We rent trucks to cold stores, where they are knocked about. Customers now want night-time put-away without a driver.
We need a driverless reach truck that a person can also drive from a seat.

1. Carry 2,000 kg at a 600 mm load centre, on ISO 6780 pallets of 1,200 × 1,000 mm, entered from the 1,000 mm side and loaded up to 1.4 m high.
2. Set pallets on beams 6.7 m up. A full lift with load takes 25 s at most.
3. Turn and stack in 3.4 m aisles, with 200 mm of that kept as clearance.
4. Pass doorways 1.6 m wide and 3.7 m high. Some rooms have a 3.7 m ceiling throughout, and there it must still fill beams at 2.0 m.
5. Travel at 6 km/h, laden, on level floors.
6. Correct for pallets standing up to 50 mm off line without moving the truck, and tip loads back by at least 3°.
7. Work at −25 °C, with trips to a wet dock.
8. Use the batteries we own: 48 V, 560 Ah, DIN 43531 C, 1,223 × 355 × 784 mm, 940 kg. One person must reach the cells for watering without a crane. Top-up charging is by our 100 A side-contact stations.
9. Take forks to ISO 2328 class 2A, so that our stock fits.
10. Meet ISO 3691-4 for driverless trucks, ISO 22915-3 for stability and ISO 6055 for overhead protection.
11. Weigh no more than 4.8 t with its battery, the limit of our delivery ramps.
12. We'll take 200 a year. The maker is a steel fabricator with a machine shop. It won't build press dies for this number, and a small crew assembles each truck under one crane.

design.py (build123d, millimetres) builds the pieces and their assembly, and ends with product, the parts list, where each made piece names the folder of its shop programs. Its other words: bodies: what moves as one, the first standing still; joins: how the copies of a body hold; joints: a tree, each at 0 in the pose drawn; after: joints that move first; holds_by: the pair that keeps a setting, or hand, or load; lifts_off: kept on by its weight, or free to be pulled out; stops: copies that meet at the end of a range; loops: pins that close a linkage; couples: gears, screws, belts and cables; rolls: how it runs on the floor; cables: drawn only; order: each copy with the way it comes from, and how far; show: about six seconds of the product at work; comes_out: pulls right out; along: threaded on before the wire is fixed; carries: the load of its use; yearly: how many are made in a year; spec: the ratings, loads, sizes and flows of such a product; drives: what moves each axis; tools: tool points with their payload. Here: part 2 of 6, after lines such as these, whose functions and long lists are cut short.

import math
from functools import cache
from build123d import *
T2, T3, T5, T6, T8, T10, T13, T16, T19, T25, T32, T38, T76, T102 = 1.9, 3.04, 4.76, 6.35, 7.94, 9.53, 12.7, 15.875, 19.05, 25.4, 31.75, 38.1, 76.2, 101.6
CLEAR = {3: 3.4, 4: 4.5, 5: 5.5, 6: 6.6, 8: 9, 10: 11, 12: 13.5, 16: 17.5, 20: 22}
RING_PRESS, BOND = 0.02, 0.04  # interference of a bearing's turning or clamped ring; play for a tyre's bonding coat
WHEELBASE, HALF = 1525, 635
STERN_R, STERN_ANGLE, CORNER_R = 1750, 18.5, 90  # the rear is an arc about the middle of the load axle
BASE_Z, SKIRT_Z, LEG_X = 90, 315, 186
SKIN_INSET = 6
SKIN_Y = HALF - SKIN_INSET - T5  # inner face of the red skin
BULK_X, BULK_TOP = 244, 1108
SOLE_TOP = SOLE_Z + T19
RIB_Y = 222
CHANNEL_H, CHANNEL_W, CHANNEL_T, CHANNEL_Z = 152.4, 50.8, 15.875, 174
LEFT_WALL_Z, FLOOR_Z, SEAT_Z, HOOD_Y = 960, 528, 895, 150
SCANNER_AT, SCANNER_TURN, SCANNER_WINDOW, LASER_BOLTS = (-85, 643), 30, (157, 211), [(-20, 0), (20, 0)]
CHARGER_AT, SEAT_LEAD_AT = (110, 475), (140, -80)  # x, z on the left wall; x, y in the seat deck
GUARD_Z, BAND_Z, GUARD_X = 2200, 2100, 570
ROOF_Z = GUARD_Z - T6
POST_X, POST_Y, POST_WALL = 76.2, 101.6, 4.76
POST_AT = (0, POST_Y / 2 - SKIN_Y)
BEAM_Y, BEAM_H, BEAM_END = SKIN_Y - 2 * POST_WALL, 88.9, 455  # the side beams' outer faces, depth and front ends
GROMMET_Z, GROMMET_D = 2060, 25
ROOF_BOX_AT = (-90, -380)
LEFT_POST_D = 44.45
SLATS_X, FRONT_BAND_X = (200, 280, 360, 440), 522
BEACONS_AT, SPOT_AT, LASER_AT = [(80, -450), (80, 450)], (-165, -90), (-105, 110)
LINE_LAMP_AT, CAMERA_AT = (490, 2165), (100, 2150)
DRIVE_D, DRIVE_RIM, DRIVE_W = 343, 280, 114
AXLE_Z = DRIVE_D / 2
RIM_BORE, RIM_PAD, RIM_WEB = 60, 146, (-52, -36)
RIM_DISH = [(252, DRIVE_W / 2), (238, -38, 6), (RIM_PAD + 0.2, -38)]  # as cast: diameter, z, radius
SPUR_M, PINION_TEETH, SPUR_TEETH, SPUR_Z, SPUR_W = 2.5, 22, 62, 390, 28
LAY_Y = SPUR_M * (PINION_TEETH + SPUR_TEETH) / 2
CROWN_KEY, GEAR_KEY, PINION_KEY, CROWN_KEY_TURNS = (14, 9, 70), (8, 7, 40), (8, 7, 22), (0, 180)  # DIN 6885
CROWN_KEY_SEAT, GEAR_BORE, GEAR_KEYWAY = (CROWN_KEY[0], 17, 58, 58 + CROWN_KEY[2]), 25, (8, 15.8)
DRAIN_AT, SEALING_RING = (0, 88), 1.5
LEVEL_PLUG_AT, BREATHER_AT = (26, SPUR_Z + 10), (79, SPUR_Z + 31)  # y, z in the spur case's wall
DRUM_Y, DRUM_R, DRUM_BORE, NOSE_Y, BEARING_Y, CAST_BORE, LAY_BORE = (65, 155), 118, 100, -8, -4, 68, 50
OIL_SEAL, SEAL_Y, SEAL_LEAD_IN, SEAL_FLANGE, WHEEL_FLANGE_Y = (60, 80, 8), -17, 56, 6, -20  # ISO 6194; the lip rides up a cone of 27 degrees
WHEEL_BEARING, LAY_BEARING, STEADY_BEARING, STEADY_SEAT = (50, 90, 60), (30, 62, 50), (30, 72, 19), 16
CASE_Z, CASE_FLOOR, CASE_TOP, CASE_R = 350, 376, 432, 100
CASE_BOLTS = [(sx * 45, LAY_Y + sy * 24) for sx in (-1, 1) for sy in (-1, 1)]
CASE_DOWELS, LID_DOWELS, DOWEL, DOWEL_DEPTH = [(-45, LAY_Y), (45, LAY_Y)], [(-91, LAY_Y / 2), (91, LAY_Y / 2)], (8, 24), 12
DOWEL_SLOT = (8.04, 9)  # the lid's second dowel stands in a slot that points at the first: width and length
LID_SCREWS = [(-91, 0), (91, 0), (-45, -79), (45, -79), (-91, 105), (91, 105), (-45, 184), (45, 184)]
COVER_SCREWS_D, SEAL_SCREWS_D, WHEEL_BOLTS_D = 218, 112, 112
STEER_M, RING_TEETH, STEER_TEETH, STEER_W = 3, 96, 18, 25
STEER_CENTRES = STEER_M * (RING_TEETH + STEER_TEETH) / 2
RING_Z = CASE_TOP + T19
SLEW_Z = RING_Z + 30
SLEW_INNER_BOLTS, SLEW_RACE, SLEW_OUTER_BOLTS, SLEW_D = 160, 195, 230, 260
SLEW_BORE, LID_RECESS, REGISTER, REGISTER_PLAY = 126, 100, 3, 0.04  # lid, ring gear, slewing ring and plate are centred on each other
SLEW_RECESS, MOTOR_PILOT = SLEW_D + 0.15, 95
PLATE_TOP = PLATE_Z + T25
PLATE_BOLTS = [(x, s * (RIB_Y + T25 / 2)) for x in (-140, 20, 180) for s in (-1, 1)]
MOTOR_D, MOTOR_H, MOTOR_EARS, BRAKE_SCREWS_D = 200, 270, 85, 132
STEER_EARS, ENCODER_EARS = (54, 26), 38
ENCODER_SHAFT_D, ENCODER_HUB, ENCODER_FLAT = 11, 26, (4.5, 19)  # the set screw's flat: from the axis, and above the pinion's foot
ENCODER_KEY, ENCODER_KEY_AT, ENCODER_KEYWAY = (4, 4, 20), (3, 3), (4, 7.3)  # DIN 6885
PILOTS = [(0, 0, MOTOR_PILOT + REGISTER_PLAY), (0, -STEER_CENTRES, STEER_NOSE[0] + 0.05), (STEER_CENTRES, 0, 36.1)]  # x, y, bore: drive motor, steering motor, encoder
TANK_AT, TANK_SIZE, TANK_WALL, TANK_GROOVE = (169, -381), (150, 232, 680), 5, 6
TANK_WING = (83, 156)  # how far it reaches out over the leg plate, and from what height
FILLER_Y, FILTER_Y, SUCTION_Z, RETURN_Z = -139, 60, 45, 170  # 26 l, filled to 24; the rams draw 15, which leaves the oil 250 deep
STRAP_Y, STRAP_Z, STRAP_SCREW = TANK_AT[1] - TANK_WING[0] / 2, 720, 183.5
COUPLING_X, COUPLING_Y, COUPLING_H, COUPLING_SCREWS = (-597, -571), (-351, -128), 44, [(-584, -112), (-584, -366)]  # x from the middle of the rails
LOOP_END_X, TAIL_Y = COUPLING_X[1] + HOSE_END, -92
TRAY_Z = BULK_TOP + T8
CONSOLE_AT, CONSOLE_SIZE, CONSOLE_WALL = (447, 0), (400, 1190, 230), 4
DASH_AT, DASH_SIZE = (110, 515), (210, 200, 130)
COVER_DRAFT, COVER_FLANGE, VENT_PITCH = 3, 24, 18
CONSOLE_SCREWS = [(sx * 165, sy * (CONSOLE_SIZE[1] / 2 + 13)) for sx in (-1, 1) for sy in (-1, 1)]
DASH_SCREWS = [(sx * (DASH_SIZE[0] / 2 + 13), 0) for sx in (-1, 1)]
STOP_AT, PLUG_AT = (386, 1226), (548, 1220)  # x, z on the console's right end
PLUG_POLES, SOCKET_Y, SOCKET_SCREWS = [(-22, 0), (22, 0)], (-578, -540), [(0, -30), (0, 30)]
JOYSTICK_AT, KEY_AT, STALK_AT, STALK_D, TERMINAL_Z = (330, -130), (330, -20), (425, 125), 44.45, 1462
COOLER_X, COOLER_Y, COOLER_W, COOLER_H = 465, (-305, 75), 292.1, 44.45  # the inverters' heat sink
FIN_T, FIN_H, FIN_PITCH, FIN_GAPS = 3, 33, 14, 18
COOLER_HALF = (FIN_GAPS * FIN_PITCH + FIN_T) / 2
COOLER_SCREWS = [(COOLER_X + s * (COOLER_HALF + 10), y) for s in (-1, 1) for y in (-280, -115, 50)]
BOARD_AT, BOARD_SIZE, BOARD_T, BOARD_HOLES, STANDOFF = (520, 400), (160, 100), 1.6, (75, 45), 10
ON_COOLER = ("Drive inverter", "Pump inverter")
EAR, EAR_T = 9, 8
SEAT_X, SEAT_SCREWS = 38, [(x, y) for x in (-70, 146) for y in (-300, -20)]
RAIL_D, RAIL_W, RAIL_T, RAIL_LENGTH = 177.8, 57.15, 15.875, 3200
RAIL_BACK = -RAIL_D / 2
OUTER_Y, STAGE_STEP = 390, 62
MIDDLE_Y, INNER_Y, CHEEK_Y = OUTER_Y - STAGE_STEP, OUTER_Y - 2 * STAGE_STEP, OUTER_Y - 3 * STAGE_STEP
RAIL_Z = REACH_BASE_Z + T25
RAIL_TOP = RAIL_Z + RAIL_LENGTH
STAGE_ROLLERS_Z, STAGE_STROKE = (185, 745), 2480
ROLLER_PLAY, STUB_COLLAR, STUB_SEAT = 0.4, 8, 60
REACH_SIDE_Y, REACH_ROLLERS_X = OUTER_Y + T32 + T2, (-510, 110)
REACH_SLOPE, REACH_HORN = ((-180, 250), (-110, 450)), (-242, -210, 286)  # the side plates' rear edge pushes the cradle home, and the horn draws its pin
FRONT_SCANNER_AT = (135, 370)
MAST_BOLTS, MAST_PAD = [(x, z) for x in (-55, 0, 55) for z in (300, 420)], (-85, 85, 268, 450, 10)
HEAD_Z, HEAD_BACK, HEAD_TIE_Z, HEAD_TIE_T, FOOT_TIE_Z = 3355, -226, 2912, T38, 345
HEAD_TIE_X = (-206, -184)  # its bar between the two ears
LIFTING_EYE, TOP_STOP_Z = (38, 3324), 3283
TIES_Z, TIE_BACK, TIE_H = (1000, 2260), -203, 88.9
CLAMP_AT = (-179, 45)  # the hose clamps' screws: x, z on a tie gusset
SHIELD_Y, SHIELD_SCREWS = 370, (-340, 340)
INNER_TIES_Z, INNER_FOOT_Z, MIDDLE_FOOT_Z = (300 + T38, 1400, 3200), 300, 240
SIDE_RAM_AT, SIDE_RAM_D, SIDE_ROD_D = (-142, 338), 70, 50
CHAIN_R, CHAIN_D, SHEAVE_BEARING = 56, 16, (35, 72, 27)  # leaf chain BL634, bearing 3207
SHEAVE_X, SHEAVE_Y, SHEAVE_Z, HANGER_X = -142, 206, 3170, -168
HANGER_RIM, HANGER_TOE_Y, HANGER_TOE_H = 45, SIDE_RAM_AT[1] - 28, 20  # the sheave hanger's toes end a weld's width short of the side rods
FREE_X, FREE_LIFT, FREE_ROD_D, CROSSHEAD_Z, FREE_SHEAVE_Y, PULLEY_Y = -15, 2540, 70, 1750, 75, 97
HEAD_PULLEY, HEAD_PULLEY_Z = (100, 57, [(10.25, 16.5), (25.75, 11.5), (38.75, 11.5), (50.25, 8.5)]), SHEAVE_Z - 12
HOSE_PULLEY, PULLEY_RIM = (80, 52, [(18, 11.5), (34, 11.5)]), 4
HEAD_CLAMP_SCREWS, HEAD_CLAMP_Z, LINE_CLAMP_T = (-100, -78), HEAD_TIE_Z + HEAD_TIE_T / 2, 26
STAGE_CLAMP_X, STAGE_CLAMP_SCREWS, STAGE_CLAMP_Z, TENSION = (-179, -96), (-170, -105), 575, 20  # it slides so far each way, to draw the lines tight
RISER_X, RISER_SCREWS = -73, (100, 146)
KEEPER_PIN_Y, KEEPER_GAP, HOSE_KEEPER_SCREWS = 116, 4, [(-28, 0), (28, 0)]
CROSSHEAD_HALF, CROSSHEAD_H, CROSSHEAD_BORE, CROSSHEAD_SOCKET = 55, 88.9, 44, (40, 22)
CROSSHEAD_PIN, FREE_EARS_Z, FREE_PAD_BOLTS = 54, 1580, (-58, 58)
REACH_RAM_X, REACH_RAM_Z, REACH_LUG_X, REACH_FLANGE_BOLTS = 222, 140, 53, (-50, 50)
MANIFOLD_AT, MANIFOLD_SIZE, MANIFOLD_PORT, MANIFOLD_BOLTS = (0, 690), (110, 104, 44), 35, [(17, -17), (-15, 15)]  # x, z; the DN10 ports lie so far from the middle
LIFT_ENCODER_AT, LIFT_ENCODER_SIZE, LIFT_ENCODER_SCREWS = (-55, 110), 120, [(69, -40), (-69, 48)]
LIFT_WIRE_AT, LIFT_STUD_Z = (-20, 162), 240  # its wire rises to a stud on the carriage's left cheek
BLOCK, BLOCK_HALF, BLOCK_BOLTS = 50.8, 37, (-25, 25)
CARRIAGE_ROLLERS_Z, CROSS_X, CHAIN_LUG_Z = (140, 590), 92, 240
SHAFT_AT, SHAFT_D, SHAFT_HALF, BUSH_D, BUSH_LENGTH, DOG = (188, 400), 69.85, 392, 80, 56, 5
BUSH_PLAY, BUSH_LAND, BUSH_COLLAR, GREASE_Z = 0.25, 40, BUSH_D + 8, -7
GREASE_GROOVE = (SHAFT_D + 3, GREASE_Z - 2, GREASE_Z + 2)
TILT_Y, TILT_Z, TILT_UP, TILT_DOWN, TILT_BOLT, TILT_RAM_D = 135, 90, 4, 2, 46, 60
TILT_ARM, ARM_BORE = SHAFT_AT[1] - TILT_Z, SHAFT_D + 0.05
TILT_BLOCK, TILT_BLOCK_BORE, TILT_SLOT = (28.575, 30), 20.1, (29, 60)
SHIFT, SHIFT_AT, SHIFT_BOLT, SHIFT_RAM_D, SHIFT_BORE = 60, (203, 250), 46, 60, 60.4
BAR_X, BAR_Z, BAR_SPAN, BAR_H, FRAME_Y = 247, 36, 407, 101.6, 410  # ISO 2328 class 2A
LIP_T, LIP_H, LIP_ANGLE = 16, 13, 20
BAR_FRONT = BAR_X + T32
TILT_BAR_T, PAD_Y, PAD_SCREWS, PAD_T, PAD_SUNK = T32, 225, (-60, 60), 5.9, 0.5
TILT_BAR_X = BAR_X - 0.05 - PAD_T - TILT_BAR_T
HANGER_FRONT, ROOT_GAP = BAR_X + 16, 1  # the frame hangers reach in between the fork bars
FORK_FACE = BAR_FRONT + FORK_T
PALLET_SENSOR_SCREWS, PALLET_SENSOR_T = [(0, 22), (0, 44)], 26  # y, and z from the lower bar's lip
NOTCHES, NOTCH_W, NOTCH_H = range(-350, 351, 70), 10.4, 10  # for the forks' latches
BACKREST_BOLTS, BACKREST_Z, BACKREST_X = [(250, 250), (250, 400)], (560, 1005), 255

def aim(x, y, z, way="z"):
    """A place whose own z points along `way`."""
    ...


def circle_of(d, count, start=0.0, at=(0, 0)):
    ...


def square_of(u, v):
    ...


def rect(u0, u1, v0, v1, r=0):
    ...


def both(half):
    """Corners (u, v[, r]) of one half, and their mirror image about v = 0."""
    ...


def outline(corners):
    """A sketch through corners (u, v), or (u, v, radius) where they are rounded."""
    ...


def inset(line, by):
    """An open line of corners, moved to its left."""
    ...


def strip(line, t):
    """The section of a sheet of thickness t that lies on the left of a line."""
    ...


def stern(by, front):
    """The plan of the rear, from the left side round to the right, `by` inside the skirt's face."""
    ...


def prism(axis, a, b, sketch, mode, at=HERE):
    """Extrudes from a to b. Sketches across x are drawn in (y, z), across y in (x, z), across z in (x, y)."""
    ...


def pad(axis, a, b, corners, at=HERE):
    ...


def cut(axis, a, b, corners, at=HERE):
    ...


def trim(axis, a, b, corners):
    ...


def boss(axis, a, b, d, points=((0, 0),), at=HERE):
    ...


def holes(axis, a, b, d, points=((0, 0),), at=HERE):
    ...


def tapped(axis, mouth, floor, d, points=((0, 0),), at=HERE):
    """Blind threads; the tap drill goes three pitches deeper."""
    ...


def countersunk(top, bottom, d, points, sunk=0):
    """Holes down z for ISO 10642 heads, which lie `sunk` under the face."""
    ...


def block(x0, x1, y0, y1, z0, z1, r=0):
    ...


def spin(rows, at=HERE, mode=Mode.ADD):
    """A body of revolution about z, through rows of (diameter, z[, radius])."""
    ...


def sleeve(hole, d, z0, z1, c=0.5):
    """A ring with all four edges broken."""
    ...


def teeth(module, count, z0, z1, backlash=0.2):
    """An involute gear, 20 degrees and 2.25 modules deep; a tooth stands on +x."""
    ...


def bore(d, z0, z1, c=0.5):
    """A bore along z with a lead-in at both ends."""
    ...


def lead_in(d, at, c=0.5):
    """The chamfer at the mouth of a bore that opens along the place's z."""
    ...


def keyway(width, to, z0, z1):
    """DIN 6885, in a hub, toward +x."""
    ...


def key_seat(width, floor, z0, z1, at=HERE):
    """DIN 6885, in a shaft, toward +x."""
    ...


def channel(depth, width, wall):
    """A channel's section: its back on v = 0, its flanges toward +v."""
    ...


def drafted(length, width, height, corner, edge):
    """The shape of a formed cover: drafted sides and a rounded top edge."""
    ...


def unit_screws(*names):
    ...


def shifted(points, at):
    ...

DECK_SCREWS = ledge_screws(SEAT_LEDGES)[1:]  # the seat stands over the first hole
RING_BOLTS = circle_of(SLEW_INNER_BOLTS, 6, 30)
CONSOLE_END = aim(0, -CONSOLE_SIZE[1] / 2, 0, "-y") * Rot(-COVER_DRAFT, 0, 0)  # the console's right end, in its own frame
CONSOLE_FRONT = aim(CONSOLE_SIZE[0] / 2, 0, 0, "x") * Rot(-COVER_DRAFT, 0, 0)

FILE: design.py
def make_large_washer():
    with BuildPart() as p:
        boss("z", 0, T6, 62)
        holes("z", 0, T6, CLEAR[16])
    return p.part


def make_small_washer():
    with BuildPart() as p:
        boss("z", 0, T3, 44)
        holes("z", 0, T3, CLEAR[10])
    return p.part


# ---------------------------------------------------------------- guard and cab
def make_post():
    """The tube inside the pillar; the roof's wires run in it."""
    with BuildPart() as p:
        block(-POST_X / 2, POST_X / 2, -POST_Y / 2, POST_Y / 2, SKIRT_Z + 20, ROOF_Z, 2 * POST_WALL)
        cut("z", 0, ROOF_Z, rect(POST_WALL - POST_X / 2, POST_X / 2 - POST_WALL, POST_WALL - POST_Y / 2, POST_Y / 2 - POST_WALL, POST_WALL))
        holes("y", 0, POST_Y, GROMMET_D, [(0, GROMMET_Z)])
    return p.part


def make_cross_beam():
    with BuildPart() as p:
        pad("y", POST_AT[1] + POST_Y / 2, BEAM_Y, rect(-POST_X / 2, POST_X / 2, -POST_Y, 0, 2 * POST_WALL))
        cut("y", -HALF, HALF, rect(POST_WALL - POST_X / 2, POST_X / 2 - POST_WALL, POST_WALL - POST_Y, -POST_WALL, POST_WALL))
    return p.part


def make_side_beam():
    with BuildPart() as p:
        block(POST_X / 2, BEAM_END, -T19 / 2, T19 / 2, -BEAM_H, 0)
    return p.part


def make_left_post():
    with BuildPart() as p:
        boss("z", 0, ROOF_Z - LEFT_WALL_Z, LEFT_POST_D)
    return p.part


def make_roof_band():
    with BuildPart() as p:
        pad("z", BAND_Z, GUARD_Z, strip(stern(SKIN_INSET, GUARD_X + 20), T5))
        trim("y", -HALF, HALF, [(-300, BAND_Z), (GUARD_X - 42, BAND_Z, 15), (GUARD_X + 4, GUARD_Z, 6), (-300, GUARD_Z)])
        holes("y", -HALF, HALF, CLEAR[8], [LINE_LAMP_AT, (LINE_LAMP_AT[0] - 16, LINE_LAMP_AT[1] - 14)])
    return p.part


def make_roof_plate():
    with BuildPart() as p:
        pad("z", 0, T6, stern(SKIN_INSET + T5, SLATS_X[0] - 65))
        holes("z", 0, T6, CLEAR[8], [*BEACONS_AT, SPOT_AT, *shifted(LASER_BOLTS, LASER_AT)])
        holes("z", 0, T6, CLEAR[10], [ROOF_BOX_AT])
        holes("z", 0, T6, 14, shifted([*BEACONS_AT, SPOT_AT, LASER_AT], (0, 22)))
    return p.part


def make_roof_slat():
    with BuildPart() as p:
        block(-T10 / 2, T10 / 2, T19 - BEAM_Y, BEAM_Y - T19, ROOF_Z - 63.5, ROOF_Z)
        holes("x", -T10, T10, CLEAR[8], [CAMERA_AT])
    return p.part


def make_front_band():
    with BuildPart() as p:
        block(-T10 / 2, T10 / 2, -SKIN_Y, SKIN_Y, GUARD_Z - 82.55, GUARD_Z)
    return p.part


def hood_line():
    """The plan of the motor hood: along the stern, round the corner and forward to the bulkhead."""
    r, half = STERN_R - 16, math.radians(7)
    at = lambda radius, angle: (WHEELBASE - radius * math.cos(angle), radius * math.sin(angle))
    first, last = math.radians(-13), math.radians(1)
    run = (HOOD_Y - r * math.sin(last)) / math.cos(last)
    return [(BULK_X - 2, HOOD_Y), (at(r, last)[0] + run * math.sin(last), HOOD_Y, 100), (*at(r / math.cos(half), first + half), r),
            (at(r, first)[0] - 12 * math.sin(first), at(r, first)[1] - 12 * math.cos(first))]


def make_hood():
    with BuildPart() as p:
        pad("z", PLATE_TOP, SEAT_Z, strip(hood_line(), T3))
        slots = Sketch([outline(rect(-60, 160, z, z + 10, 5)) for z in range(640, 830, 30)])  # for cooling
        prism("y", HOOD_Y - T3, HOOD_Y, slots, Mode.SUBTRACT)
    return p.part


def make_seat_deck():
    with BuildPart() as p:
        notch = POST_AT[1] + POST_Y / 2 + 4
        pad("z", 0, T6, hood_line() + [(-128, notch, 10), (POST_X / 2 + 4, notch, 10), (POST_X / 2 + 4, 2 - SKIN_Y), (BULK_X - 2, 2 - SKIN_Y)])
        holes("z", 0, T6, CLEAR[8], DECK_SCREWS + SEAT_SCREWS)
        holes("z", 0, T6, 30, [SEAT_LEAD_AT])
        holes("z", 0, T6, 68, [(TANK_AT[0], TANK_AT[1] + FILLER_Y)])  # the filler cap stands through it
    return p.part


def console_tool():
    length, width, high = CONSOLE_SIZE
    return drafted(length - 2 * CONSOLE_WALL, width - 2 * CONSOLE_WALL, high - CONSOLE_WALL, 60 - CONSOLE_WALL, 35 - CONSOLE_WALL)


def make_console():
    length, width, high = CONSOLE_SIZE
    local = lambda x, y: (x - CONSOLE_AT[0], y - CONSOLE_AT[1])
    with BuildPart() as p:
        add(drafted(length, width, high, 60, 35))
        block(-length / 2, length / 2, -width / 2 - COVER_FLANGE, width / 2 + COVER_FLANGE, 0, CONSOLE_WALL)
        add(console_tool(), mode=Mode.SUBTRACT)
        holes("z", 0, CONSOLE_WALL, CLEAR[6], CONSOLE_SCREWS)
        holes("z", high - 10, high, 22.5, [local(*JOYSTICK_AT), local(*KEY_AT)])
        holes("z", high - 10, high, 46, [local(*STALK_AT)])
        stop, plug = ((x - CONSOLE_AT[0], z - TRAY_Z) for x, z in (STOP_AT, PLUG_AT))
        holes("z", -10, 5, 22.5, [stop], CONSOLE_END)
        holes("z", -10, 5, 30, shifted(PLUG_POLES, plug), CONSOLE_END)
        # A second stop button, and the way of the cooling air: in at the front on the right, and out at the left end
        holes("z", -10, 5, 22.5, [(-stop[0], stop[1])], Rot(0, 0, 180) * CONSOLE_END)
        vents = [(-VENT_PITCH * i, VENT_PITCH * (j + 2)) for i in range(8) for j in range(8)]
        holes("z", -10, 5, 10, shifted(vents, (-394, 0)), CONSOLE_FRONT)
        holes("z", -10, 5, 10, vents, Rot(0, 0, 180) * CONSOLE_END)
    return p.part


def dash_tool():
    length, width, high = DASH_SIZE
    return drafted(length - 2 * CONSOLE_WALL, width - 2 * CONSOLE_WALL, high - CONSOLE_WALL, 50 - CONSOLE_WALL, 30 - CONSOLE_WALL)


def make_dash():
    length, width, high = DASH_SIZE
    with BuildPart() as p:
        add(drafted(length, width, high, 50, 30))
        block(-length / 2 - COVER_FLANGE, length / 2 + COVER_FLANGE, -width / 2, width / 2, 0, CONSOLE_WALL)
        add(dash_tool(), mode=Mode.SUBTRACT)
        holes("z", 0, CONSOLE_WALL, CLEAR[6], DASH_SCREWS)
        holes("z", high - 10, high, 22.5)
    return p.part


def heat_sink_section():
    """Fins down, with a foot at each side: 0.5 m2 in the blower's stream."""
    edge, top = COOLER_W / 2, COOLER_H
    gaps = [FIN_T - COOLER_HALF + FIN_PITCH * k for k in range(FIN_GAPS)]
    comb = [corner for x in gaps for corner in ((x, 0), (x, FIN_H), (x + FIN_PITCH - FIN_T, FIN_H), (x + FIN_PITCH - FIN_T, 0))]
    return [(-edge, 0), *comb, (edge, 0), (edge, EAR_T), (COOLER_HALF, EAR_T), (COOLER_HALF, top), (-COOLER_HALF, top), (-COOLER_HALF, EAR_T), (-edge, EAR_T)]


def make_heat_sink():
    with BuildPart() as p:
        pad("y", *COOLER_Y, heat_sink_section())
        holes("z", 0, EAR_T, CLEAR[6], shifted(COOLER_SCREWS, (-COOLER_X, 0)))
        holes("z", FIN_H, COOLER_H, 6, shifted(unit_screws(*ON_COOLER), (-COOLER_X, 0)))
    return p.part


def make_valve_board():
    with BuildPart() as p:
        block(-BOARD_SIZE[0] / 2, BOARD_SIZE[0] / 2, -BOARD_SIZE[1] / 2, BOARD_SIZE[1] / 2, 0, BOARD_T)
        holes("z", 0, BOARD_T, 3.2, square_of(*BOARD_HOLES))
    return p.part


def tank_shape(wall=0):
    """With a wing over the leg plate, and a groove for the strap across its back."""
    (back, half, top), z = (wall - TANK_SIZE[0] / 2, TANK_SIZE[1] / 2 - wall, TANK_SIZE[2] - wall), STRAP_Z - SOLE_TOP
    wing, step, r = -half - TANK_WING[0], TANK_WING[1] + wall, 30 - wall
    groove = inset([(back - wall - 20, z + 30), (back - wall + TANK_GROOVE, z + 20.2), (back - wall + TANK_GROOVE, z - 20.2), (back - wall - 20, z - 30)], wall)
    with BuildPart() as shape:
        pad("x", back, -back, [(-half, wall, r), (half, wall, r), (half, top, r), (wing, top, r), (wing, step, r), (-half, step, 20 + wall)])
        fillet([e for face in shape.faces().filter_by(Axis.X) for e in face.edges()], 20 - wall)
        cut("y", -2 * TANK_SIZE[1], TANK_SIZE[1], groove)
    return shape.part


def make_tank():
    with BuildPart() as p:
        add(tank_shape())
        add(tank_shape(TANK_WALL), mode=Mode.SUBTRACT)
        holes("z", TANK_SIZE[2] - 10, TANK_SIZE[2], 40, [(0, FILLER_Y), (0, FILTER_Y)])
        holes("x", -TANK_SIZE[0] / 2, -TANK_SIZE[0] / 2 + 10, 30, [(0, SUCTION_Z)])
    return p.part


def make_tank_strap():
    deep, wide, ear = TANK_AT[0] - TANK_SIZE[0] / 2 + TANK_GROOVE - BULK_X, (TANK_SIZE[1] + TANK_WING[0]) / 2 + 0.5, STRAP_SCREW + 14
    with BuildPart() as p:
        pad("z", -20, 20, strip([(0, -ear), (0, -wide, 3 + T3), (deep, -wide, 4), (deep, wide, 4), (0, wide, 3 + T3), (0, ear)], T3))
        holes("x", -T3, 0, CLEAR[8], [(s * STRAP_SCREW, 0) for s in (-1, 1)])
    return p.part


# ---------------------------------------------------------------- drive unit
# Flange sealant closes the cases' faces. One oil bath fills both cases to the spur gears' lower edge, through the lay bearing; the steering gears are greased
def bevel_case_room(beyond):
    """The cored room in the bevel case, as rows of (diameter, depth from the cover face), drawn on past both ends."""
    deep, long = DRUM_Y[1] - DRUM_Y[0] - 12, DRUM_Y[1] - NOSE_Y
    return [(0, -beyond), (2 * DRUM_BORE + 4 * beyond / deep, -beyond), (2 * DRUM_BORE - 4, deep, 6), (CAST_BORE + 4, deep, 4), (CAST_BORE, long + beyond), (0, long + beyond)]


def bevel_case_casting(stock=0):
    """The bevel case as cast, parted at its cover face, with stock on that face, the nose and the top."""
    (y0, y1), top = DRUM_Y, CASE_Z + stock
    rim, deep, long = aim(0, y1, AXLE_Z, "-y"), y1 - y0, y1 - NOSE_Y
    with BuildPart() as shape:
        spin([(0, -stock), (2 * DRUM_R + 4 * stock / deep, -stock), (2 * DRUM_R - 4, deep, 5), (133, deep, 4), (130 - 3 * stock / (long - deep), long + stock), (0, long + stock)], rim)
        pad("z", AXLE_Z, top + stock, [(-60 - 2 * stock / deep, y1 + stock), (-58, y0, 5), (58, y0, 5), (60 + 2 * stock / deep, y1 + stock)])
        cut("x", -70, 70, [(y1 + stock, top + 0.7 * stock), (y0, top), (y0, top + 20), (y1 + stock, top + 20)])
        spin(bevel_case_room(stock), rim, Mode.SUBTRACT)
    return shape.part


def make_bevel_case():
    axle, y1, (_, seat, wide) = (0, AXLE_Z), DRUM_Y[1], WHEEL_BEARING
    with BuildPart() as p:
        add(bevel_case_casting())
        holes("y", NOSE_Y, y1, seat - 10, [axle])
        holes("y", NOSE_Y, BEARING_Y + wide, seat - RING_PRESS, [axle])
        lead_in(seat - RING_PRESS, aim(0, NOSE_Y, AXLE_Z, "-y"))
        holes("z", AXLE_Z + 60, CASE_Z, LAY_BORE, [(0, LAY_Y)])
        holes("z", CASE_Z - LAY_BEARING[2], CASE_Z, LAY_BEARING[1] - RING_PRESS, [(0, LAY_Y)])
        lead_in(LAY_BEARING[1] - RING_PRESS, Pos(0, LAY_Y, CASE_Z))
        holes("z", CASE_Z - DOWEL_DEPTH, CASE_Z, DOWEL[0], CASE_DOWELS)
        tapped("z", CASE_Z, CASE_Z - 27, 12, CASE_BOLTS)
        tapped("y", y1, y1 - 16, 8, circle_of(COVER_SCREWS_D, 8, 22.5, axle))
        tapped("y", NOSE_Y, NOSE_Y + 14, 6, circle_of(SEAL_SCREWS_D, 4, 45, axle))
    return p.part


def oval(r):
    return rect(-r, r, -r, LAY_Y + r, r)


def spur_case_casting(stock=0):
    """The spur case as cast, parted at its base, with stock below and above."""
    top = Pos(0, 0, CASE_TOP + stock)
    with BuildPart() as shape:
        extrude(outline(oval(CASE_R - stock / 48)).moved(top), amount=CASE_TOP - CASE_Z + 2 * stock, dir=(0, 0, -1), taper=-1.2)
        extrude(outline(oval(CASE_R - 16 + stock / 38)).moved(top), amount=CASE_TOP - CASE_FLOOR + stock, dir=(0, 0, -1), taper=1.5, mode=Mode.SUBTRACT)
        fillet(shape.edges().filter_by_position(Axis.Z, CASE_FLOOR - 1, CASE_FLOOR + 1), 5)
    return shape.part


def make_spur_case():
    with BuildPart() as p:
        add(spur_case_casting())
        holes("z", CASE_Z, CASE_FLOOR, LAY_BORE, [(0, LAY_Y)])
        holes("z", CASE_Z, CASE_FLOOR, CLEAR[12], CASE_BOLTS)
        holes("z", CASE_Z, CASE_FLOOR, DOWEL[0], CASE_DOWELS)
        holes("z", CASE_TOP - DOWEL_DEPTH, CASE_TOP, DOWEL[0], LID_DOWELS)
        tapped("z", CASE_TOP, CASE_TOP - 18, 8, LID_SCREWS)
        holes("x", CASE_R - 20, CASE_R + 5, 12, [LEVEL_PLUG_AT, BREATHER_AT])
    return p.part


def make_case_lid():
    (x, y), (wide, long) = LID_DOWELS[1], DOWEL_SLOT
    with BuildPart() as p:
        pad("z", 0, T19, oval(CASE_R + 4))
        holes("z", 0, T19, STEADY_BEARING[1] - 8)
        holes("z", T19 - STEADY_SEAT, T19, STEADY_BEARING[1] + RING_PRESS)  # a slip fit, so that the motor lifts out
        holes("z", T19 - REGISTER, T19, LID_RECESS)
        lead_in(LID_RECESS, Pos(0, 0, T19))
        lead_in(STEADY_BEARING[1] + RING_PRESS, Pos(0, 0, T19 - REGISTER))
        holes("z", 0, T19, DOWEL[0], LID_DOWELS[:1])
        cut("z", 0, T19, rect(x - long / 2, x + long / 2, y - wide / 2, y + wide / 2, wide / 2))
        holes("z", 0, T19, 10, RING_BOLTS)
        countersunk(T19, 0, 8, LID_SCREWS)
    return p.part


def make_case_cover():
    with BuildPart() as p:
        boss("z", 0, T8, 2 * DRUM_R)
        holes("z", 0, T8, CLEAR[8], circle_of(COVER_SCREWS_D, 8, 22.5))
        holes("z", 0, T8, 12, [DRAIN_AT])
    return p.part


def make_seal_carrier():
    """Along z, which is the truck's y. Its spigot centres it in the bearing's bore and retains the outer ring; the seal is pressed in to the shoulder."""
    seat, spigot, back, face, tip = OIL_SEAL[1], WHEEL_BEARING[1] - RING_PRESS - REGISTER_PLAY, SEAL_Y - 1.5, NOSE_Y - SEAL_FLANGE, BEARING_Y - 0.05
    with BuildPart() as p:
        spin([(seat - 8, back), (95, back), (96, back + 0.5), (96, face), (129, face), (130, face + 0.5), (130, NOSE_Y - 0.5), (129, NOSE_Y), (spigot, NOSE_Y), (spigot, tip - 0.5), (spigot - 1, tip),
              (seat + 1, tip), (seat, tip - 1.5), (seat, SEAL_Y), (seat - 8, SEAL_Y)])
        holes("z", face, NOSE_Y, CLEAR[6], circle_of(SEAL_SCREWS_D, 4, 45))
    return p.part


def make_wheel_shaft(stock=0):
    """Along z, which is the truck's y. The seal's track and lead-in are hardened and ground, for which `stock` is left on them."""
    seat_end, track, flange = BEARING_Y + WHEEL_BEARING[2] + 0.9, OIL_SEAL[0] + 2 * stock, WHEEL_FLANGE_Y
    with BuildPart() as p:
        spin([(0, -48), (58, -48), (59.9, -47), (59.9, -36), (138, -36), (140, -35), (140, flange - 1), (138, flange), (track, flange), (track, NOSE_Y), (SEAL_LEAD_IN + 2 * stock, BEARING_Y),
              (WHEEL_BEARING[0], BEARING_Y), (WHEEL_BEARING[0], seat_end - 0.3), (WHEEL_BEARING[0] - 0.6, seat_end), (45, seat_end), (45, 131), (43, 132), (0, 132)])
        holes("z", -36, flange, 12, circle_of(WHEEL_BOLTS_D, 6))
        tapped("z", 132, 104, 16)
        for turn in CROWN_KEY_TURNS:
            key_seat(*CROWN_KEY_SEAT, Rot(0, 0, turn))
    return p.part


def make_drive_rim():
    half, (back, front) = DRIVE_W / 2, RIM_WEB
    with BuildPart() as p:
        spin([(RIM_BORE + 1, back), (DRIVE_RIM - 50, back), (DRIVE_RIM - 30, -half), (DRIVE_RIM - 2, -half), (DRIVE_RIM, 1 - half), (DRIVE_RIM, half - 1), (DRIVE_RIM - 2, half),
              *RIM_DISH, (RIM_PAD, front), (RIM_BORE + 1, front), (RIM_BORE, front - 0.5), (RIM_BORE, back + 0.5)])
        holes("z", back, front, CLEAR[12], circle_of(WHEEL_BOLTS_D, 6))
    return p.part


def make_spur_wheel():
    top = SPUR_Z + SPUR_W - CASE_Z
    with BuildPart() as p:
        teeth(SPUR_M, SPUR_TEETH, top - SPUR_W, top)
        boss("z", 0, top - SPUR_W, 42)
        bore(GEAR_BORE, 0, top)
        keyway(*GEAR_KEYWAY, 0, top)
    return p.part


def make_motor_pinion():
    with BuildPart() as p:
        teeth(SPUR_M, PINION_TEETH, 0, SPUR_W)
        bore(GEAR_BORE, 0, SPUR_W)
        keyway(*GEAR_KEYWAY, 0, SPUR_W)
    return p.part

def make_ring_gear():
    high = SLEW_Z - RING_Z
    with BuildPart() as p:
        teeth(STEER_M, RING_TEETH, high - STEER_W, high)
        boss("z", 0, high - STEER_W, 220)
        for d, z, tip in ((LID_RECESS - REGISTER_PLAY, 0, 0.3 - REGISTER), (SLEW_BORE - REGISTER_PLAY, high, high + REGISTER)):  # a spigot on each face
            spin([(0, z), (d, z), (d, tip + math.copysign(0.5, z - tip)), (d - 1, tip), (0, tip)])
        bore(80, 0.3 - REGISTER, high + REGISTER, 1)
        holes("z", 0, high, CLEAR[10], RING_BOLTS)
    return p.part


def make_steering_pinion():
    with BuildPart() as p:
        teeth(STEER_M, STEER_TEETH, 0, STEER_W)
        boss("z", STEER_W, 45, 44)
        bore(GEAR_BORE, 0, 45)
        keyway(*GEAR_KEYWAY, 0, 45)
        holes("x", -22, 0, 6, [(0, 35)])
    return p.part


def make_encoder_pinion():
    """A key drives it; the set screw takes up the key's play, and holds it up in the shaft's sunk flat."""
    with BuildPart() as p:
        teeth(STEER_M, STEER_TEETH, 0, 12)
        boss("z", 12, ENCODER_HUB, 30)
        bore(ENCODER_SHAFT_D, 0, ENCODER_HUB)
        keyway(*ENCODER_KEYWAY, 0, ENCODER_HUB)
        holes("x", -15, 0, 6, [(0, ENCODER_FLAT[1])])
    return p.part


def make_drive_plate():
    """Beside the hood it runs from the stern to the bulkhead, and shuts the gears off from the footwell."""
    half, step = RIB_Y + T25 + 4, HOOD_Y - 6
    with BuildPart() as p:
        pad("z", 0, T25, [(-180, -half, 15), (215, -half, 15), (215, step, 8), (BULK_X - 5, step, 8), (BULK_X - 5, half, 8), (-191, half, 8), (-203, step, 8), (-180, step - 20, 15)])
        for x, y, d in PILOTS:
            holes("z", 0, T25, d, [(x, y)])
            lead_in(d, Pos(x, y, T25))
        holes("z", 0, REGISTER, SLEW_RECESS)
        lead_in(SLEW_RECESS, aim(0, 0, 0, "-z"))
        holes("z", 0, T25, CLEAR[12], PLATE_BOLTS)
        holes("z", 0, T25, CLEAR[10], circle_of(SLEW_OUTER_BOLTS, 8, 22.5))
        holes("z", 0, T25, 10, square_of(MOTOR_EARS, MOTOR_EARS))
        holes("z", 0, T25, 8, shifted(square_of(*STEER_EARS), (0, -STEER_CENTRES)))
        holes("z", 0, T25, 6, [(STEER_CENTRES, s * ENCODER_EARS) for s in (-1, 1)])
    return p.part


# ---------------------------------------------------------------- reach carriage and mast
def make_reach_base():
    """Two tabs carry the front scanners, and the lines to the mast roll on its right tail."""
    wide, (x, y) = REACH_SIDE_Y + T25, FRONT_SCANNER_AT
    with BuildPart() as p:
        front = both([(-RAIL_BACK, y - 45, 10), (x + 45, y - 45, 10), (x + 45, wide, 10)])
        tail = [(COUPLING_X[0] - 2, -wide), (COUPLING_X[0] - 2, TAIL_Y, 6), (-300, TAIL_Y, 40), (-300, 110, 40), (-420, 300, 40), (-560, 330), (-560, wide)]
        pad("z", 0, T25, front[3:][::-1] + tail + front[:3][::-1])
        holes("z", 0, T25, 8, shifted(LIFT_ENCODER_SCREWS, LIFT_ENCODER_AT) + COUPLING_SCREWS)
        holes("z", 0, T25, CLEAR[8], both(shifted(LASER_BOLTS, FRONT_SCANNER_AT)))
    return p.part


def make_reach_side():
    (foot, crest), (back, front, top) = REACH_SLOPE, REACH_HORN
    with BuildPart() as p:
        horn = [(front, foot[1], 6), (front, top, 4), (back, top, 8), (back - 30, foot[1], 20)]
        pad("y", -T25 / 2, T25 / 2, [(-560, RAIL_Z), (165, RAIL_Z), (165, 260, 20), (100, crest[1], 20), (*crest, 30), (*foot, 15), *horn, (-560, foot[1], 20)])
        holes("y", -T25, T25, 25, [(x, CHANNEL_Z) for x in REACH_ROLLERS_X])
        holes("y", -T25, T25, CLEAR[20], MAST_BOLTS)
    return p.part


def make_reach_lug():
    with BuildPart() as p:
        pad("x", 0, T25, [(-48, RAIL_Z), (48, RAIL_Z), (32, REACH_RAM_Z + 36, 15), (-32, REACH_RAM_Z + 36, 15)])
        holes("x", 0, T25, CLEAR[16], [(0, REACH_RAM_Z)])
    return p.part


def make_roller_stub():
    with BuildPart() as p:
        spin([(0, -12), (22.8, -12), (24.8, -11), (24.8, 0), (76, 0), (76, STUB_COLLAR), (STUB_SEAT + RING_PRESS, STUB_COLLAR), (STUB_SEAT + RING_PRESS, STUB_COLLAR + 25), (STUB_SEAT - 2, STUB_COLLAR + 26), (0, STUB_COLLAR + 26)])
    return p.part


def make_outer_rail():
    with BuildPart() as p:
        pad("z", 0, RAIL_LENGTH, channel(RAIL_D, RAIL_W, RAIL_T))
    return p.part


def make_stage_rail():
    with BuildPart() as p:
        pad("z", 0, RAIL_LENGTH, channel(RAIL_D, RAIL_W, RAIL_T))
        holes("y", 0, RAIL_T, 25, [(0, z - RAIL_Z) for z in STAGE_ROLLERS_Z])
        holes("y", 0, RAIL_T, 12, [(0, TOP_STOP_Z - RAIL_Z)])  # in the inner stage, for the screw that stops the carriage's upper roller
    return p.part


def make_mast_pad():
    with BuildPart() as p:
        pad("y", -T32 / 2, T32 / 2, rect(*MAST_PAD))
        holes("y", -T32, T32, 20, MAST_BOLTS)
    return p.part


def make_mast_shim():
    """Picked from 0.5 to 3 thick to fill the gap that the two weldments leave."""
    with BuildPart() as p:
        pad("y", -T2 / 2, T2 / 2, rect(*MAST_PAD))
        holes("y", -T2, T2, CLEAR[20], MAST_BOLTS)
    return p.part


def make_mast_cheek():
    """Stiffens the outer rail above the reach carriage, and carries the hose manifold."""
    with BuildPart() as p:
        pad("y", -T19 / 2, T19 / 2, [(-100, 603, 8), (112, 603, 8), (112, 800, 20), (80, 935, 8), (-100, 935, 8)])
        holes("y", -T19, T19, 10, shifted(MANIFOLD_BOLTS, MANIFOLD_AT))
    return p.part


def make_head_plate():
    with BuildPart() as p:
        pad("y", -T13 / 2, T13 / 2, [(97, HEAD_Z, 12), (HEAD_BACK, HEAD_Z, 8), (HEAD_BACK, 3220, 40), (HEAD_TIE_X[0] - 2, HEAD_TIE_Z - 6, 8), (RAIL_D / 2 - 8, 2890), (97, 2900)])
        holes("y", -T13, T13, 28, [LIFTING_EYE])
    return p.part


def make_head_bar():
    """One joins the head plates' tops; the other stands on the head tie's back, and carries the chains' pull out to them."""
    with BuildPart() as p:
        block(0, T19, -OUTER_Y, OUTER_Y, -TIE_H, 0)
    return p.part


def make_tie_gusset():
    with BuildPart() as p:
        pad("y", -T13 / 2, T13 / 2, [(RAIL_BACK, -10), (RAIL_BACK, 185), (TIE_BACK, TIE_H + 8), (TIE_BACK, -4)])
        holes("y", -T13, T13, 8, [CLAMP_AT])
    return p.part


def make_clamp_tab():
    """Carries a hose clamp on the right rail."""
    with BuildPart() as p:
        pad("y", -T13 / 2, T13 / 2, [(RAIL_BACK, -20), (RAIL_BACK, 20), (CLAMP_AT[0] - 18, 20, 6), (CLAMP_AT[0] - 18, -20, 6)])
        holes("y", -T13, T13, 8, [(CLAMP_AT[0], 0)])
    return p.part


def make_outer_tie():
    with BuildPart() as p:
        block(0, T19, T13 - OUTER_Y, OUTER_Y - T13, 0, TIE_H)
        holes("x", 0, T19, 6, [(y, TIE_H / 2) for y in SHIELD_SCREWS])
    return p.part


def make_head_tie():
    """Holds the side rams' heads, the chain anchors and the hoses."""
    back, front = HEAD_TIE_X
    ear = [(front, 232, 10), (-122, 232, 6), (-122, 296), (-93, 316), (-93, MIDDLE_Y + 6), (RAIL_BACK, MIDDLE_Y + 10), (RAIL_BACK, OUTER_Y), (back, OUTER_Y)]
    with BuildPart() as p:
        pad("z", 0, HEAD_TIE_T, both(ear))
        holes("z", 0, HEAD_TIE_T, SIDE_RAM_D + 2, [(SIDE_RAM_AT[0], s * SIDE_RAM_AT[1]) for s in (-1, 1)])
        holes("z", 0, HEAD_TIE_T, CLEAR[16], [(SHEAVE_X, s * (SHEAVE_Y + CHAIN_R)) for s in (-1, 1)])
        holes("x", back, front, CLEAR[6], [(y, HEAD_TIE_T / 2) for y in HEAD_CLAMP_SCREWS])
    return p.part


def make_foot_tie():
    with BuildPart() as p:
        pad("z", 0, T25, both([(-172, 296, 10), (-122, 296), (-93, 316), (-93, MIDDLE_Y + 6), (RAIL_BACK, MIDDLE_Y + 10), (RAIL_BACK, OUTER_Y), (TIE_BACK, OUTER_Y, 20)]))
        holes("z", 0, T25, CLEAR[16], [(SIDE_RAM_AT[0], s * SIDE_RAM_AT[1]) for s in (-1, 1)])
    return p.part


def make_foot_gusset():
    """Props the foot tie under a side ram."""
    with BuildPart() as p:
        pad("y", -T19 / 2, T19 / 2, [(RAIL_BACK, 0), (TIE_BACK + 20, 0), (TIE_BACK + 20, -20), (RAIL_BACK - 15, -135), (RAIL_BACK, -135)])
    return p.part


def make_mast_shield():
    """A smoked pane that keeps a driver's hands from the chains and stages."""
    with BuildPart() as p:
        pad("x", -T5, 0, rect(-SHIELD_Y, SHIELD_Y, TIES_Z[0] + 10, TIES_Z[1] + TIE_H - 10, 20))
        holes("x", -T5, 0, 8, [(y, z + TIE_H / 2) for z in TIES_Z for y in SHIELD_SCREWS])  # with room to shrink in the cold
    return p.part


def make_middle_foot():
    with BuildPart() as p:
        pad("z", 0, T38, both([(-93, INNER_Y + 3), (RAIL_BACK, INNER_Y + 7), (RAIL_BACK, 305), (-118, 291, 8), (-118, 226, 20), (-142, 190, 20)]))
    return p.part


def make_middle_head():
    """The side rams push on its ends."""
    with BuildPart() as p:
        pad("z", 0, T32, both([(-112, INNER_Y - 2), (RAIL_BACK, INNER_Y + 7), (RAIL_BACK, MIDDLE_Y - 2), (-100, MIDDLE_Y + 10), (-100, 378, 15), (TIE_BACK + 3, 378, 25)]))
        holes("z", 0, T32, CLEAR[16], [(SIDE_RAM_AT[0], s * SIDE_RAM_AT[1]) for s in (-1, 1)])
    return p.part


def make_sheave_hanger():
    """It runs out in a low toe toward each side ram, which eases the ends of its weld to the middle head."""
    top, side = RAIL_TOP - T32 - SHEAVE_Z, SHEAVE_Y + HANGER_RIM
    half = [(side, -HANGER_RIM, 30), (side + 20, top - 50, 50), (HANGER_TOE_Y, top - HANGER_TOE_H), (HANGER_TOE_Y, top)]
    with BuildPart() as p:
        pad("x", -T25, 0, half + [(-y, *rest) for y, *rest in reversed(half)])
        holes("x", -T25, 0, 30, [(-SHEAVE_Y, 0), (0, HEAD_PULLEY_Z - SHEAVE_Z), (SHEAVE_Y, 0)])
        holes("x", -T25, 0, 13, [(s * KEEPER_PIN_Y, HEAD_PULLEY_Z - SHEAVE_Z) for s in (-1, 1)])
    return p.part


def hanger_pin(collar, seat, d):
    spin([(0, -20), (27.8, -20), (29.8, -19), (29.8, 0), (44, 0), (44, collar), (d, collar), (d, collar + seat - 1), (d - 2, collar + seat), (0, collar + seat)])
    tapped("z", collar + seat, collar + seat - 20, 10)


SHEAVE_COLLAR, PULLEY_COLLAR, PULLEY_HUB = SHEAVE_X - HANGER_X - SHEAVE_BEARING[2] / 2, 1, 40
GROOVES_X = [HANGER_X + PULLEY_COLLAR + z for z, _ in HEAD_PULLEY[2]]
FIRST_GROOVE, SECOND_GROOVE = (PULLEY_Y + z for z, _ in HOSE_PULLEY[2])
BRACKET_Y, BRACKET_Z = SHEAVE_Y - CHAIN_R - BLOCK_HALF, INNER_TIES_Z[0] + (TIE_H + BLOCK) / 2


def make_sheave_pin():
    with BuildPart() as p:
        hanger_pin(SHEAVE_COLLAR, SHEAVE_BEARING[2] - 0.3, SHEAVE_BEARING[0])
    return p.part


def make_pulley_pin():
    with BuildPart() as p:
        hanger_pin(PULLEY_COLLAR, PULLEY_HUB + 0.4, SHEAVE_BEARING[0])
    return p.part


def make_sheave():
    tread, (_, seat, wide) = 2 * CHAIN_R - CHAIN_D, SHEAVE_BEARING
    seat -= RING_PRESS
    with BuildPart() as p:
        spin([(seat - 8, -18), (tread + 18, -18), (tread + 18, -15), (tread, -15), (tread, 15), (tread + 18, 15), (tread + 18, 18), (seat + 2, 18), (seat, 17), (seat, -wide / 2), (seat - 8, -wide / 2)])
    return p.part


def pulley(r, wide, grooves):
    """A drum with a round groove for each line, and a recess for the washer."""
    hole, rim = SHEAVE_BEARING[0] + 0.2, 2 * (r + PULLEY_RIM)
    tread = [row for z, w in grooves for row in ((rim, z - w / 2), (2 * r - w, z - w / 2, w / 2), (2 * r - w, z + w / 2, w / 2), (rim, z + w / 2))]
    spin([(hole + 1, 0), (rim, 0), *tread, (rim, wide), (56, wide), (56, PULLEY_HUB), (hole, PULLEY_HUB), (hole, 0.5)])


def make_head_pulley():
    with BuildPart() as p:
        pulley(*HEAD_PULLEY)
    return p.part


def make_hose_pulley():
    with BuildPart() as p:
        pulley(*HOSE_PULLEY)
    return p.part


def make_keeper_pin():
    """Stands in the sheave hanger beside the head pulley, closer to its rim than the thinnest line is thick."""
    with BuildPart() as p:
        boss("z", -20, HEAD_PULLEY[1], T13)
    return p.part


def make_hose_keeper():
    """Reaches from the crosshead's top out over both hose pulleys."""
    high, end = CROSSHEAD_PIN + HOSE_PULLEY[0] + PULLEY_RIM + KEEPER_GAP - CROSSHEAD_H, PULLEY_Y + HOSE_PULLEY[1]
    with BuildPart() as p:
        pad("x", -38, 38, strip([(-end, high), (-54, high, 4), (-24, 0, 4 + T3), (24, 0, 4 + T3), (54, high, 4), (end, high)], T3))
        holes("z", 0, T3, CLEAR[6], HOSE_KEEPER_SCREWS)
    return p.part


def make_hose_bracket():
    """Stands on the left anchor block. The stage clamp is drawn down its slots until the lines lie tight on the head pulley."""
    (back, front), rise, z = STAGE_CLAMP_X, TENSION + 12, STAGE_CLAMP_Z
    foot = (RAIL_BACK - T19 - BLOCK + 2, RAIL_BACK - T19 - 2)
    with BuildPart() as p:
        pad("y", 0, T6, [(foot[0], BRACKET_Z), (foot[1], BRACKET_Z), (foot[1], z - 70), (front, z - rise), (front, z + rise, 6), (back, z + rise, 6), (back, z - rise), (foot[0], z - 90)])
        for x in STAGE_CLAMP_SCREWS:
            cut("y", 0, T6, rect(x - CLEAR[6] / 2, x + CLEAR[6] / 2, z - TENSION - CLEAR[6] / 2, z + TENSION + CLEAR[6] / 2, CLEAR[6] / 2))
    return p.part


def make_inner_tie():
    with BuildPart() as p:
        block(-T19, 0, 6 - INNER_Y, INNER_Y - 6, 0, TIE_H)
        holes("x", -T19, 0, 12, [(y, TIE_H / 2) for y in FREE_PAD_BOLTS] + [(s * (SHEAVE_Y - CHAIN_R) + y, TIE_H / 2) for s in (-1, 1) for y in BLOCK_BOLTS])
        holes("x", -T19, 0, 6, [(s * y, TIE_H / 2) for s in (-1, 1) for y in RISER_SCREWS])
    return p.part


def make_inner_foot():
    """The free-lift ram stands on it."""
    tips = INNER_Y - RAIL_W - 2
    with BuildPart() as p:
        pad("z", 0, T38, both([(36, 50, 20), (-56, 50, 8), (-56, tips), (RAIL_BACK, tips), (RAIL_BACK, INNER_Y - 6), (RAIL_BACK - T19, INNER_Y - 6)]))
        holes("z", 0, T38, CLEAR[16], [(FREE_X, 0)])
    return p.part


def make_anchor_block():
    """The mast chains pull the inner stage up by it."""
    with BuildPart() as p:
        block(-BLOCK, 0, -BLOCK_HALF, BLOCK_HALF, -BLOCK / 2, BLOCK / 2)
        holes("z", -BLOCK, BLOCK, CLEAR[16], [(SHEAVE_X - RAIL_BACK + T19, 0)])
        holes("x", -BLOCK, 0, CLEAR[12], [(y, 0) for y in BLOCK_BOLTS])
    return p.part


def make_crosshead():
    with BuildPart() as p:
        block(-38.1, 38.1, -CROSSHEAD_HALF, CROSSHEAD_HALF, 0, CROSSHEAD_H)
        holes("y", -CROSSHEAD_HALF, CROSSHEAD_HALF, CROSSHEAD_BORE, [(0, CROSSHEAD_PIN)])
        holes("z", 0, CROSSHEAD_SOCKET[1], CROSSHEAD_SOCKET[0])
        lead_in(CROSSHEAD_BORE, aim(0, CROSSHEAD_HALF, CROSSHEAD_PIN, "y"))
        lead_in(CROSSHEAD_SOCKET[0], aim(0, 0, 0, "-z"))
        holes("x", 0, 38.1, 10, [(0, 12), (0, CROSSHEAD_PIN)])
        tapped("z", CROSSHEAD_H, CROSSHEAD_H - 12, 6, HOSE_KEEPER_SCREWS)
    return p.part


def make_crosshead_pin():
    collar, end, d = FREE_SHEAVE_Y - SHEAVE_BEARING[2] / 2, PULLEY_Y + PULLEY_HUB + 0.4, SHEAVE_BEARING[0]
    with BuildPart() as p:
        half = [(0, end), (d - 2, end), (d, end - 1), (d, collar), (43, collar), (43.95, collar - 0.5)]
        spin(both(half))
        for s in (-1, 1):
            tapped("z", s * end, s * (end - 20), 10)
    return p.part


def make_pulley_spacer():
    with BuildPart() as p:
        sleeve(SHEAVE_BEARING[0] + 0.2, 44, 0, PULLEY_Y - FREE_SHEAVE_Y - SHEAVE_BEARING[2] / 2)
    return p.part


# ---------------------------------------------------------------- carriage and forks
CHEEK_IN = CHEEK_Y - T25


def make_carriage_cheek():
    (x, z), nose = SHAFT_AT, 54
    with BuildPart() as p:
        pad("y", -T25 / 2, T25 / 2, [(-48, 90, 20), (20, 50), (170, 50, 15), (170, 320, 30), (x + nose, z - nose + 5, nose - 10), (x + nose, z + nose, nose), (140, z + nose + 10, 30), (132, 640, 10), (-48, 640, 20)])
        holes("y", -T25, T25, BUSH_D, [SHAFT_AT])
        holes("y", -T25, T25, 25, [(0, z) for z in CARRIAGE_ROLLERS_Z])
        holes("y", -T25, T25, 6, [(LIFT_WIRE_AT[0], LIFT_STUD_Z)])
    return p.part


def make_cross_plate():
    with BuildPart() as p:
        pad("x", 0, T25, rect(-CHEEK_IN, CHEEK_IN, 22, 330))
        holes("x", 0, T25, TILT_RAM_D + 4, [(s * TILT_Y, TILT_Z) for s in (-1, 1)])
        holes("x", 0, T25, 12, [(s * TILT_Y, TILT_Z + t * TILT_BOLT) for s in (-1, 1) for t in (-1, 1)])
        holes("x", 0, T25, CLEAR[10], [(s * TILT_Y, 205) for s in (-1, 1)])
        cut("x", 0, T25, rect(-60, 60, 90, 200, 25))
    return p.part


def make_carriage_tie():
    with BuildPart() as p:
        block(0, T19, -CHEEK_IN, CHEEK_IN, 0, TIE_H)
    return p.part


def make_chain_lug():
    with BuildPart() as p:
        pad("z", 0, T25, both([(62, 52, 8), (FREE_X + CHAIN_R - 24, 52, 10), (FREE_X + CHAIN_R - 24, 98, 10), (CROSS_X, 98)]))
        holes("z", 0, T25, CLEAR[16], [(FREE_X + CHAIN_R, s * FREE_SHEAVE_Y) for s in (-1, 1)])
    return p.part


def make_bush():
    """Its shoulder on z = 0; the collar's end takes the side shift's thrust. A nipple in the collar feeds a grease groove."""
    inside, seat, end, land = SHAFT_D + BUSH_PLAY, BUSH_D + 0.06, T25 - BUSH_LENGTH, T25 - BUSH_LAND
    with BuildPart() as p:
        spin([(inside + 1, end), (BUSH_COLLAR - 1, end), (BUSH_COLLAR, end + 0.5), (BUSH_COLLAR, 0), (seat, 0), (seat, T25 - 0.8), (seat - 1.6, T25),
              (inside + 1.6, T25), (inside, T25 - 0.8), (inside, land), (inside + 1, land - 0.5)])
        holes("z", *GREASE_GROOVE[1:], GREASE_GROOVE[0])
        holes("x", 0, BUSH_COLLAR, 6, [(0, GREASE_Z)])
    return p.part


def make_tilt_shaft():
    with BuildPart() as p:
        boss("z", -SHAFT_HALF, SHAFT_HALF, SHAFT_D)
        holes("y", -SHAFT_D / 2, DOG - SHAFT_D / 2, 9, [(0, s * TILT_Y) for s in (-1, 1)])  # for the set screws' dog points
    return p.part


def make_tilt_arm():
    (x, z), hub = SHAFT_AT, 52
    with BuildPart() as p:
        pad("y", -T25 / 2, T25 / 2, [(164, 46, 10), (TILT_BAR_X, 46), (TILT_BAR_X, 150), (x + hub + 3, 210, 20), (x + hub, z + hub, hub), (x - hub, z + hub, hub), (x - hub, 205, 30), (164, 150, 30)])
        holes("y", -T25, T25, ARM_BORE, [SHAFT_AT])
        holes("y", -T25, T25, SHIFT_BORE, [SHIFT_AT])
        holes("y", -T25, T25, 10, [(SHIFT_AT[0], SHIFT_AT[1] + s * SHIFT_BOLT) for s in (-1, 1)])
        cut("y", -T25, T25, rect(x - TILT_SLOT[0] / 2, x + TILT_SLOT[0] / 2, TILT_Z - TILT_SLOT[1] / 2, TILT_Z + TILT_SLOT[1] / 2, TILT_SLOT[0] / 2))
        holes("z", z, z + hub, 12, [(x, 0)])
    return p.part


def make_tilt_block():
    """Turns on the clevis pin and slides in the arm's slot."""
    wide, high = TILT_BLOCK
    with BuildPart() as p:
        block(-wide / 2, wide / 2, -T25 / 2, T25 / 2, -high / 2, high / 2)
        holes("y", -T25, T25, TILT_BLOCK_BORE)
        lead_in(TILT_BLOCK_BORE, aim(0, T25 / 2, 0, "y"))
    return p.part


def make_tilt_bar():
    with BuildPart() as p:
        block(0, TILT_BAR_T, -PAD_Y - 100, PAD_Y + 100, -38.1, 38.1)
        tapped("x", TILT_BAR_T, TILT_BAR_T - 14, 6, [(s * PAD_Y + h, 0) for s in (-1, 1) for h in PAD_SCREWS])
    return p.part


def make_slide_pad():
    with BuildPart() as p:
        block(-90, 90, -32, 32, 0, PAD_T, 5)
        countersunk(PAD_T, 0, 6, [(h, 0) for h in PAD_SCREWS], PAD_SUNK)
    return p.part


LIP_ROOT = LIP_T + LIP_H * math.tan(math.radians(LIP_ANGLE))


def make_fork_bar():
    """ISO 2328 class 2: the lip's front at x = 0 and its top at z = 0. The lower bar is the same, turned over; its back is left bare and greased where the pads slide."""
    with BuildPart() as p:
        pad("y", -FRAME_Y, FRAME_Y, [(0, 0), (-LIP_T, 0), (-LIP_ROOT, -LIP_H), (-T32, -LIP_H), (-T32, -BAR_H), (0, -BAR_H)])
        prism("x", -T32, 0, Sketch([outline(rect(y - NOTCH_W / 2, y + NOTCH_W / 2, -NOTCH_H, 1)) for y in NOTCHES]), Mode.SUBTRACT)
        holes("x", -T32, 0, CLEAR[8], [(0, -BAR_H + 22)])
        tapped("x", 0, -12, 6, [(y, -z) for y, z in PALLET_SENSOR_SCREWS])
    return p.part


def make_frame_end():
    with BuildPart() as p:
        x, z = SHIFT_AT
        pad("y", -T19 / 2, T19 / 2, [(BAR_X - 12, BAR_Z + 18), (BAR_FRONT, BAR_Z + 18), (BAR_FRONT, BAR_Z + BAR_SPAN - 16), (228, BAR_Z + BAR_SPAN - 16), (228, z + 70, 20), (x - 22, z + 22, 12), (x - 22, z - 22, 12), (BAR_X - 12, z - 80, 20)])
        holes("y", -T19, T19, CLEAR[12], [SHIFT_AT])
        holes("y", -T19, T19, 12, BACKREST_BOLTS)
    return p.part


def make_frame_hanger():
    """The upright of the fork frame, welded to the backs and the inner edges of both bars."""
    (x, z), hub = SHAFT_AT, 62
    low, high = BAR_Z + BAR_H + ROOT_GAP, BAR_Z + BAR_SPAN - BAR_H - ROOT_GAP
    step = [(BAR_X, low), (HANGER_FRONT, low), (HANGER_FRONT, high), (BAR_X, high)]
    with BuildPart() as p:
        pad("y", -T25 / 2, T25 / 2, [(BAR_X, 122), *step, (BAR_X, z + 25), (x + 25, z + hub, 20), (x - hub, z + hub, hub), (x - hub, z - hub, hub), (222, z - hub - 25, 20), (222, 122)])
        holes("y", -T25, T25, BUSH_D, [SHAFT_AT])
    return p.part


def make_keeper():
    """Hooks behind the tilt bar, so that the fork frame can't swing forward."""
    with BuildPart() as p:
        pad("y", -T19 / 2, T19 / 2, [(BAR_X, 119), (BAR_X, 140), (187, 140, 8), (187, 92, 4), (TILT_BAR_X - 0.5, 92), (TILT_BAR_X - 0.5, 119)])
    return p.part


def make_backrest_side():
    low, top = BACKREST_Z
    with BuildPart() as p:
        pad("y", -T10 / 2, T10 / 2, [(228, 40, 10), (285, 40, 10), (285, low - 90, 40), (FORK_FACE + 3, low - 10, 40), (FORK_FACE + 3, top, 15), (BACKREST_X - 3, top, 15), (BACKREST_X - 3, low, 40), (228, low - 80, 40)])
        holes("y", -T10, T10, CLEAR[12], BACKREST_BOLTS)
    return p.part


def make_backrest_rail():
    with BuildPart() as p:
        block(0, 63.5, -FRAME_Y - T19, FRAME_Y + T19, 0, T10)
    return p.part


BACKREST_RAILS_Z = (BACKREST_Z[0], BACKREST_Z[1] - 22)


def make_backrest_slat():
    with BuildPart() as p:
        block(6.35, 57.15, -T6 / 2, T6 / 2, BACKREST_RAILS_Z[0] + T10, BACKREST_RAILS_Z[1])
    return p.part


# ---------------------------------------------------------------- bought parts
HEX = {6: (10, 4), 8: (13, 5.3), 10: (16, 6.4), 12: (18, 7.5), 16: (24, 10), 20: (30, 12.5)}  # across flats, height
CAP = {3: (5.5, 2.5), 6: (10, 5), 8: (13, 6), 10: (16, 8), 12: (18, 10), 16: (24, 14)}  # head, key
BUTTON = {4: (7.6, 2.2, 2.5), 6: (10.5, 3.3, 4), 8: (14, 4.4, 5), 10: (17.5, 5.5, 6)}  # head, height, key
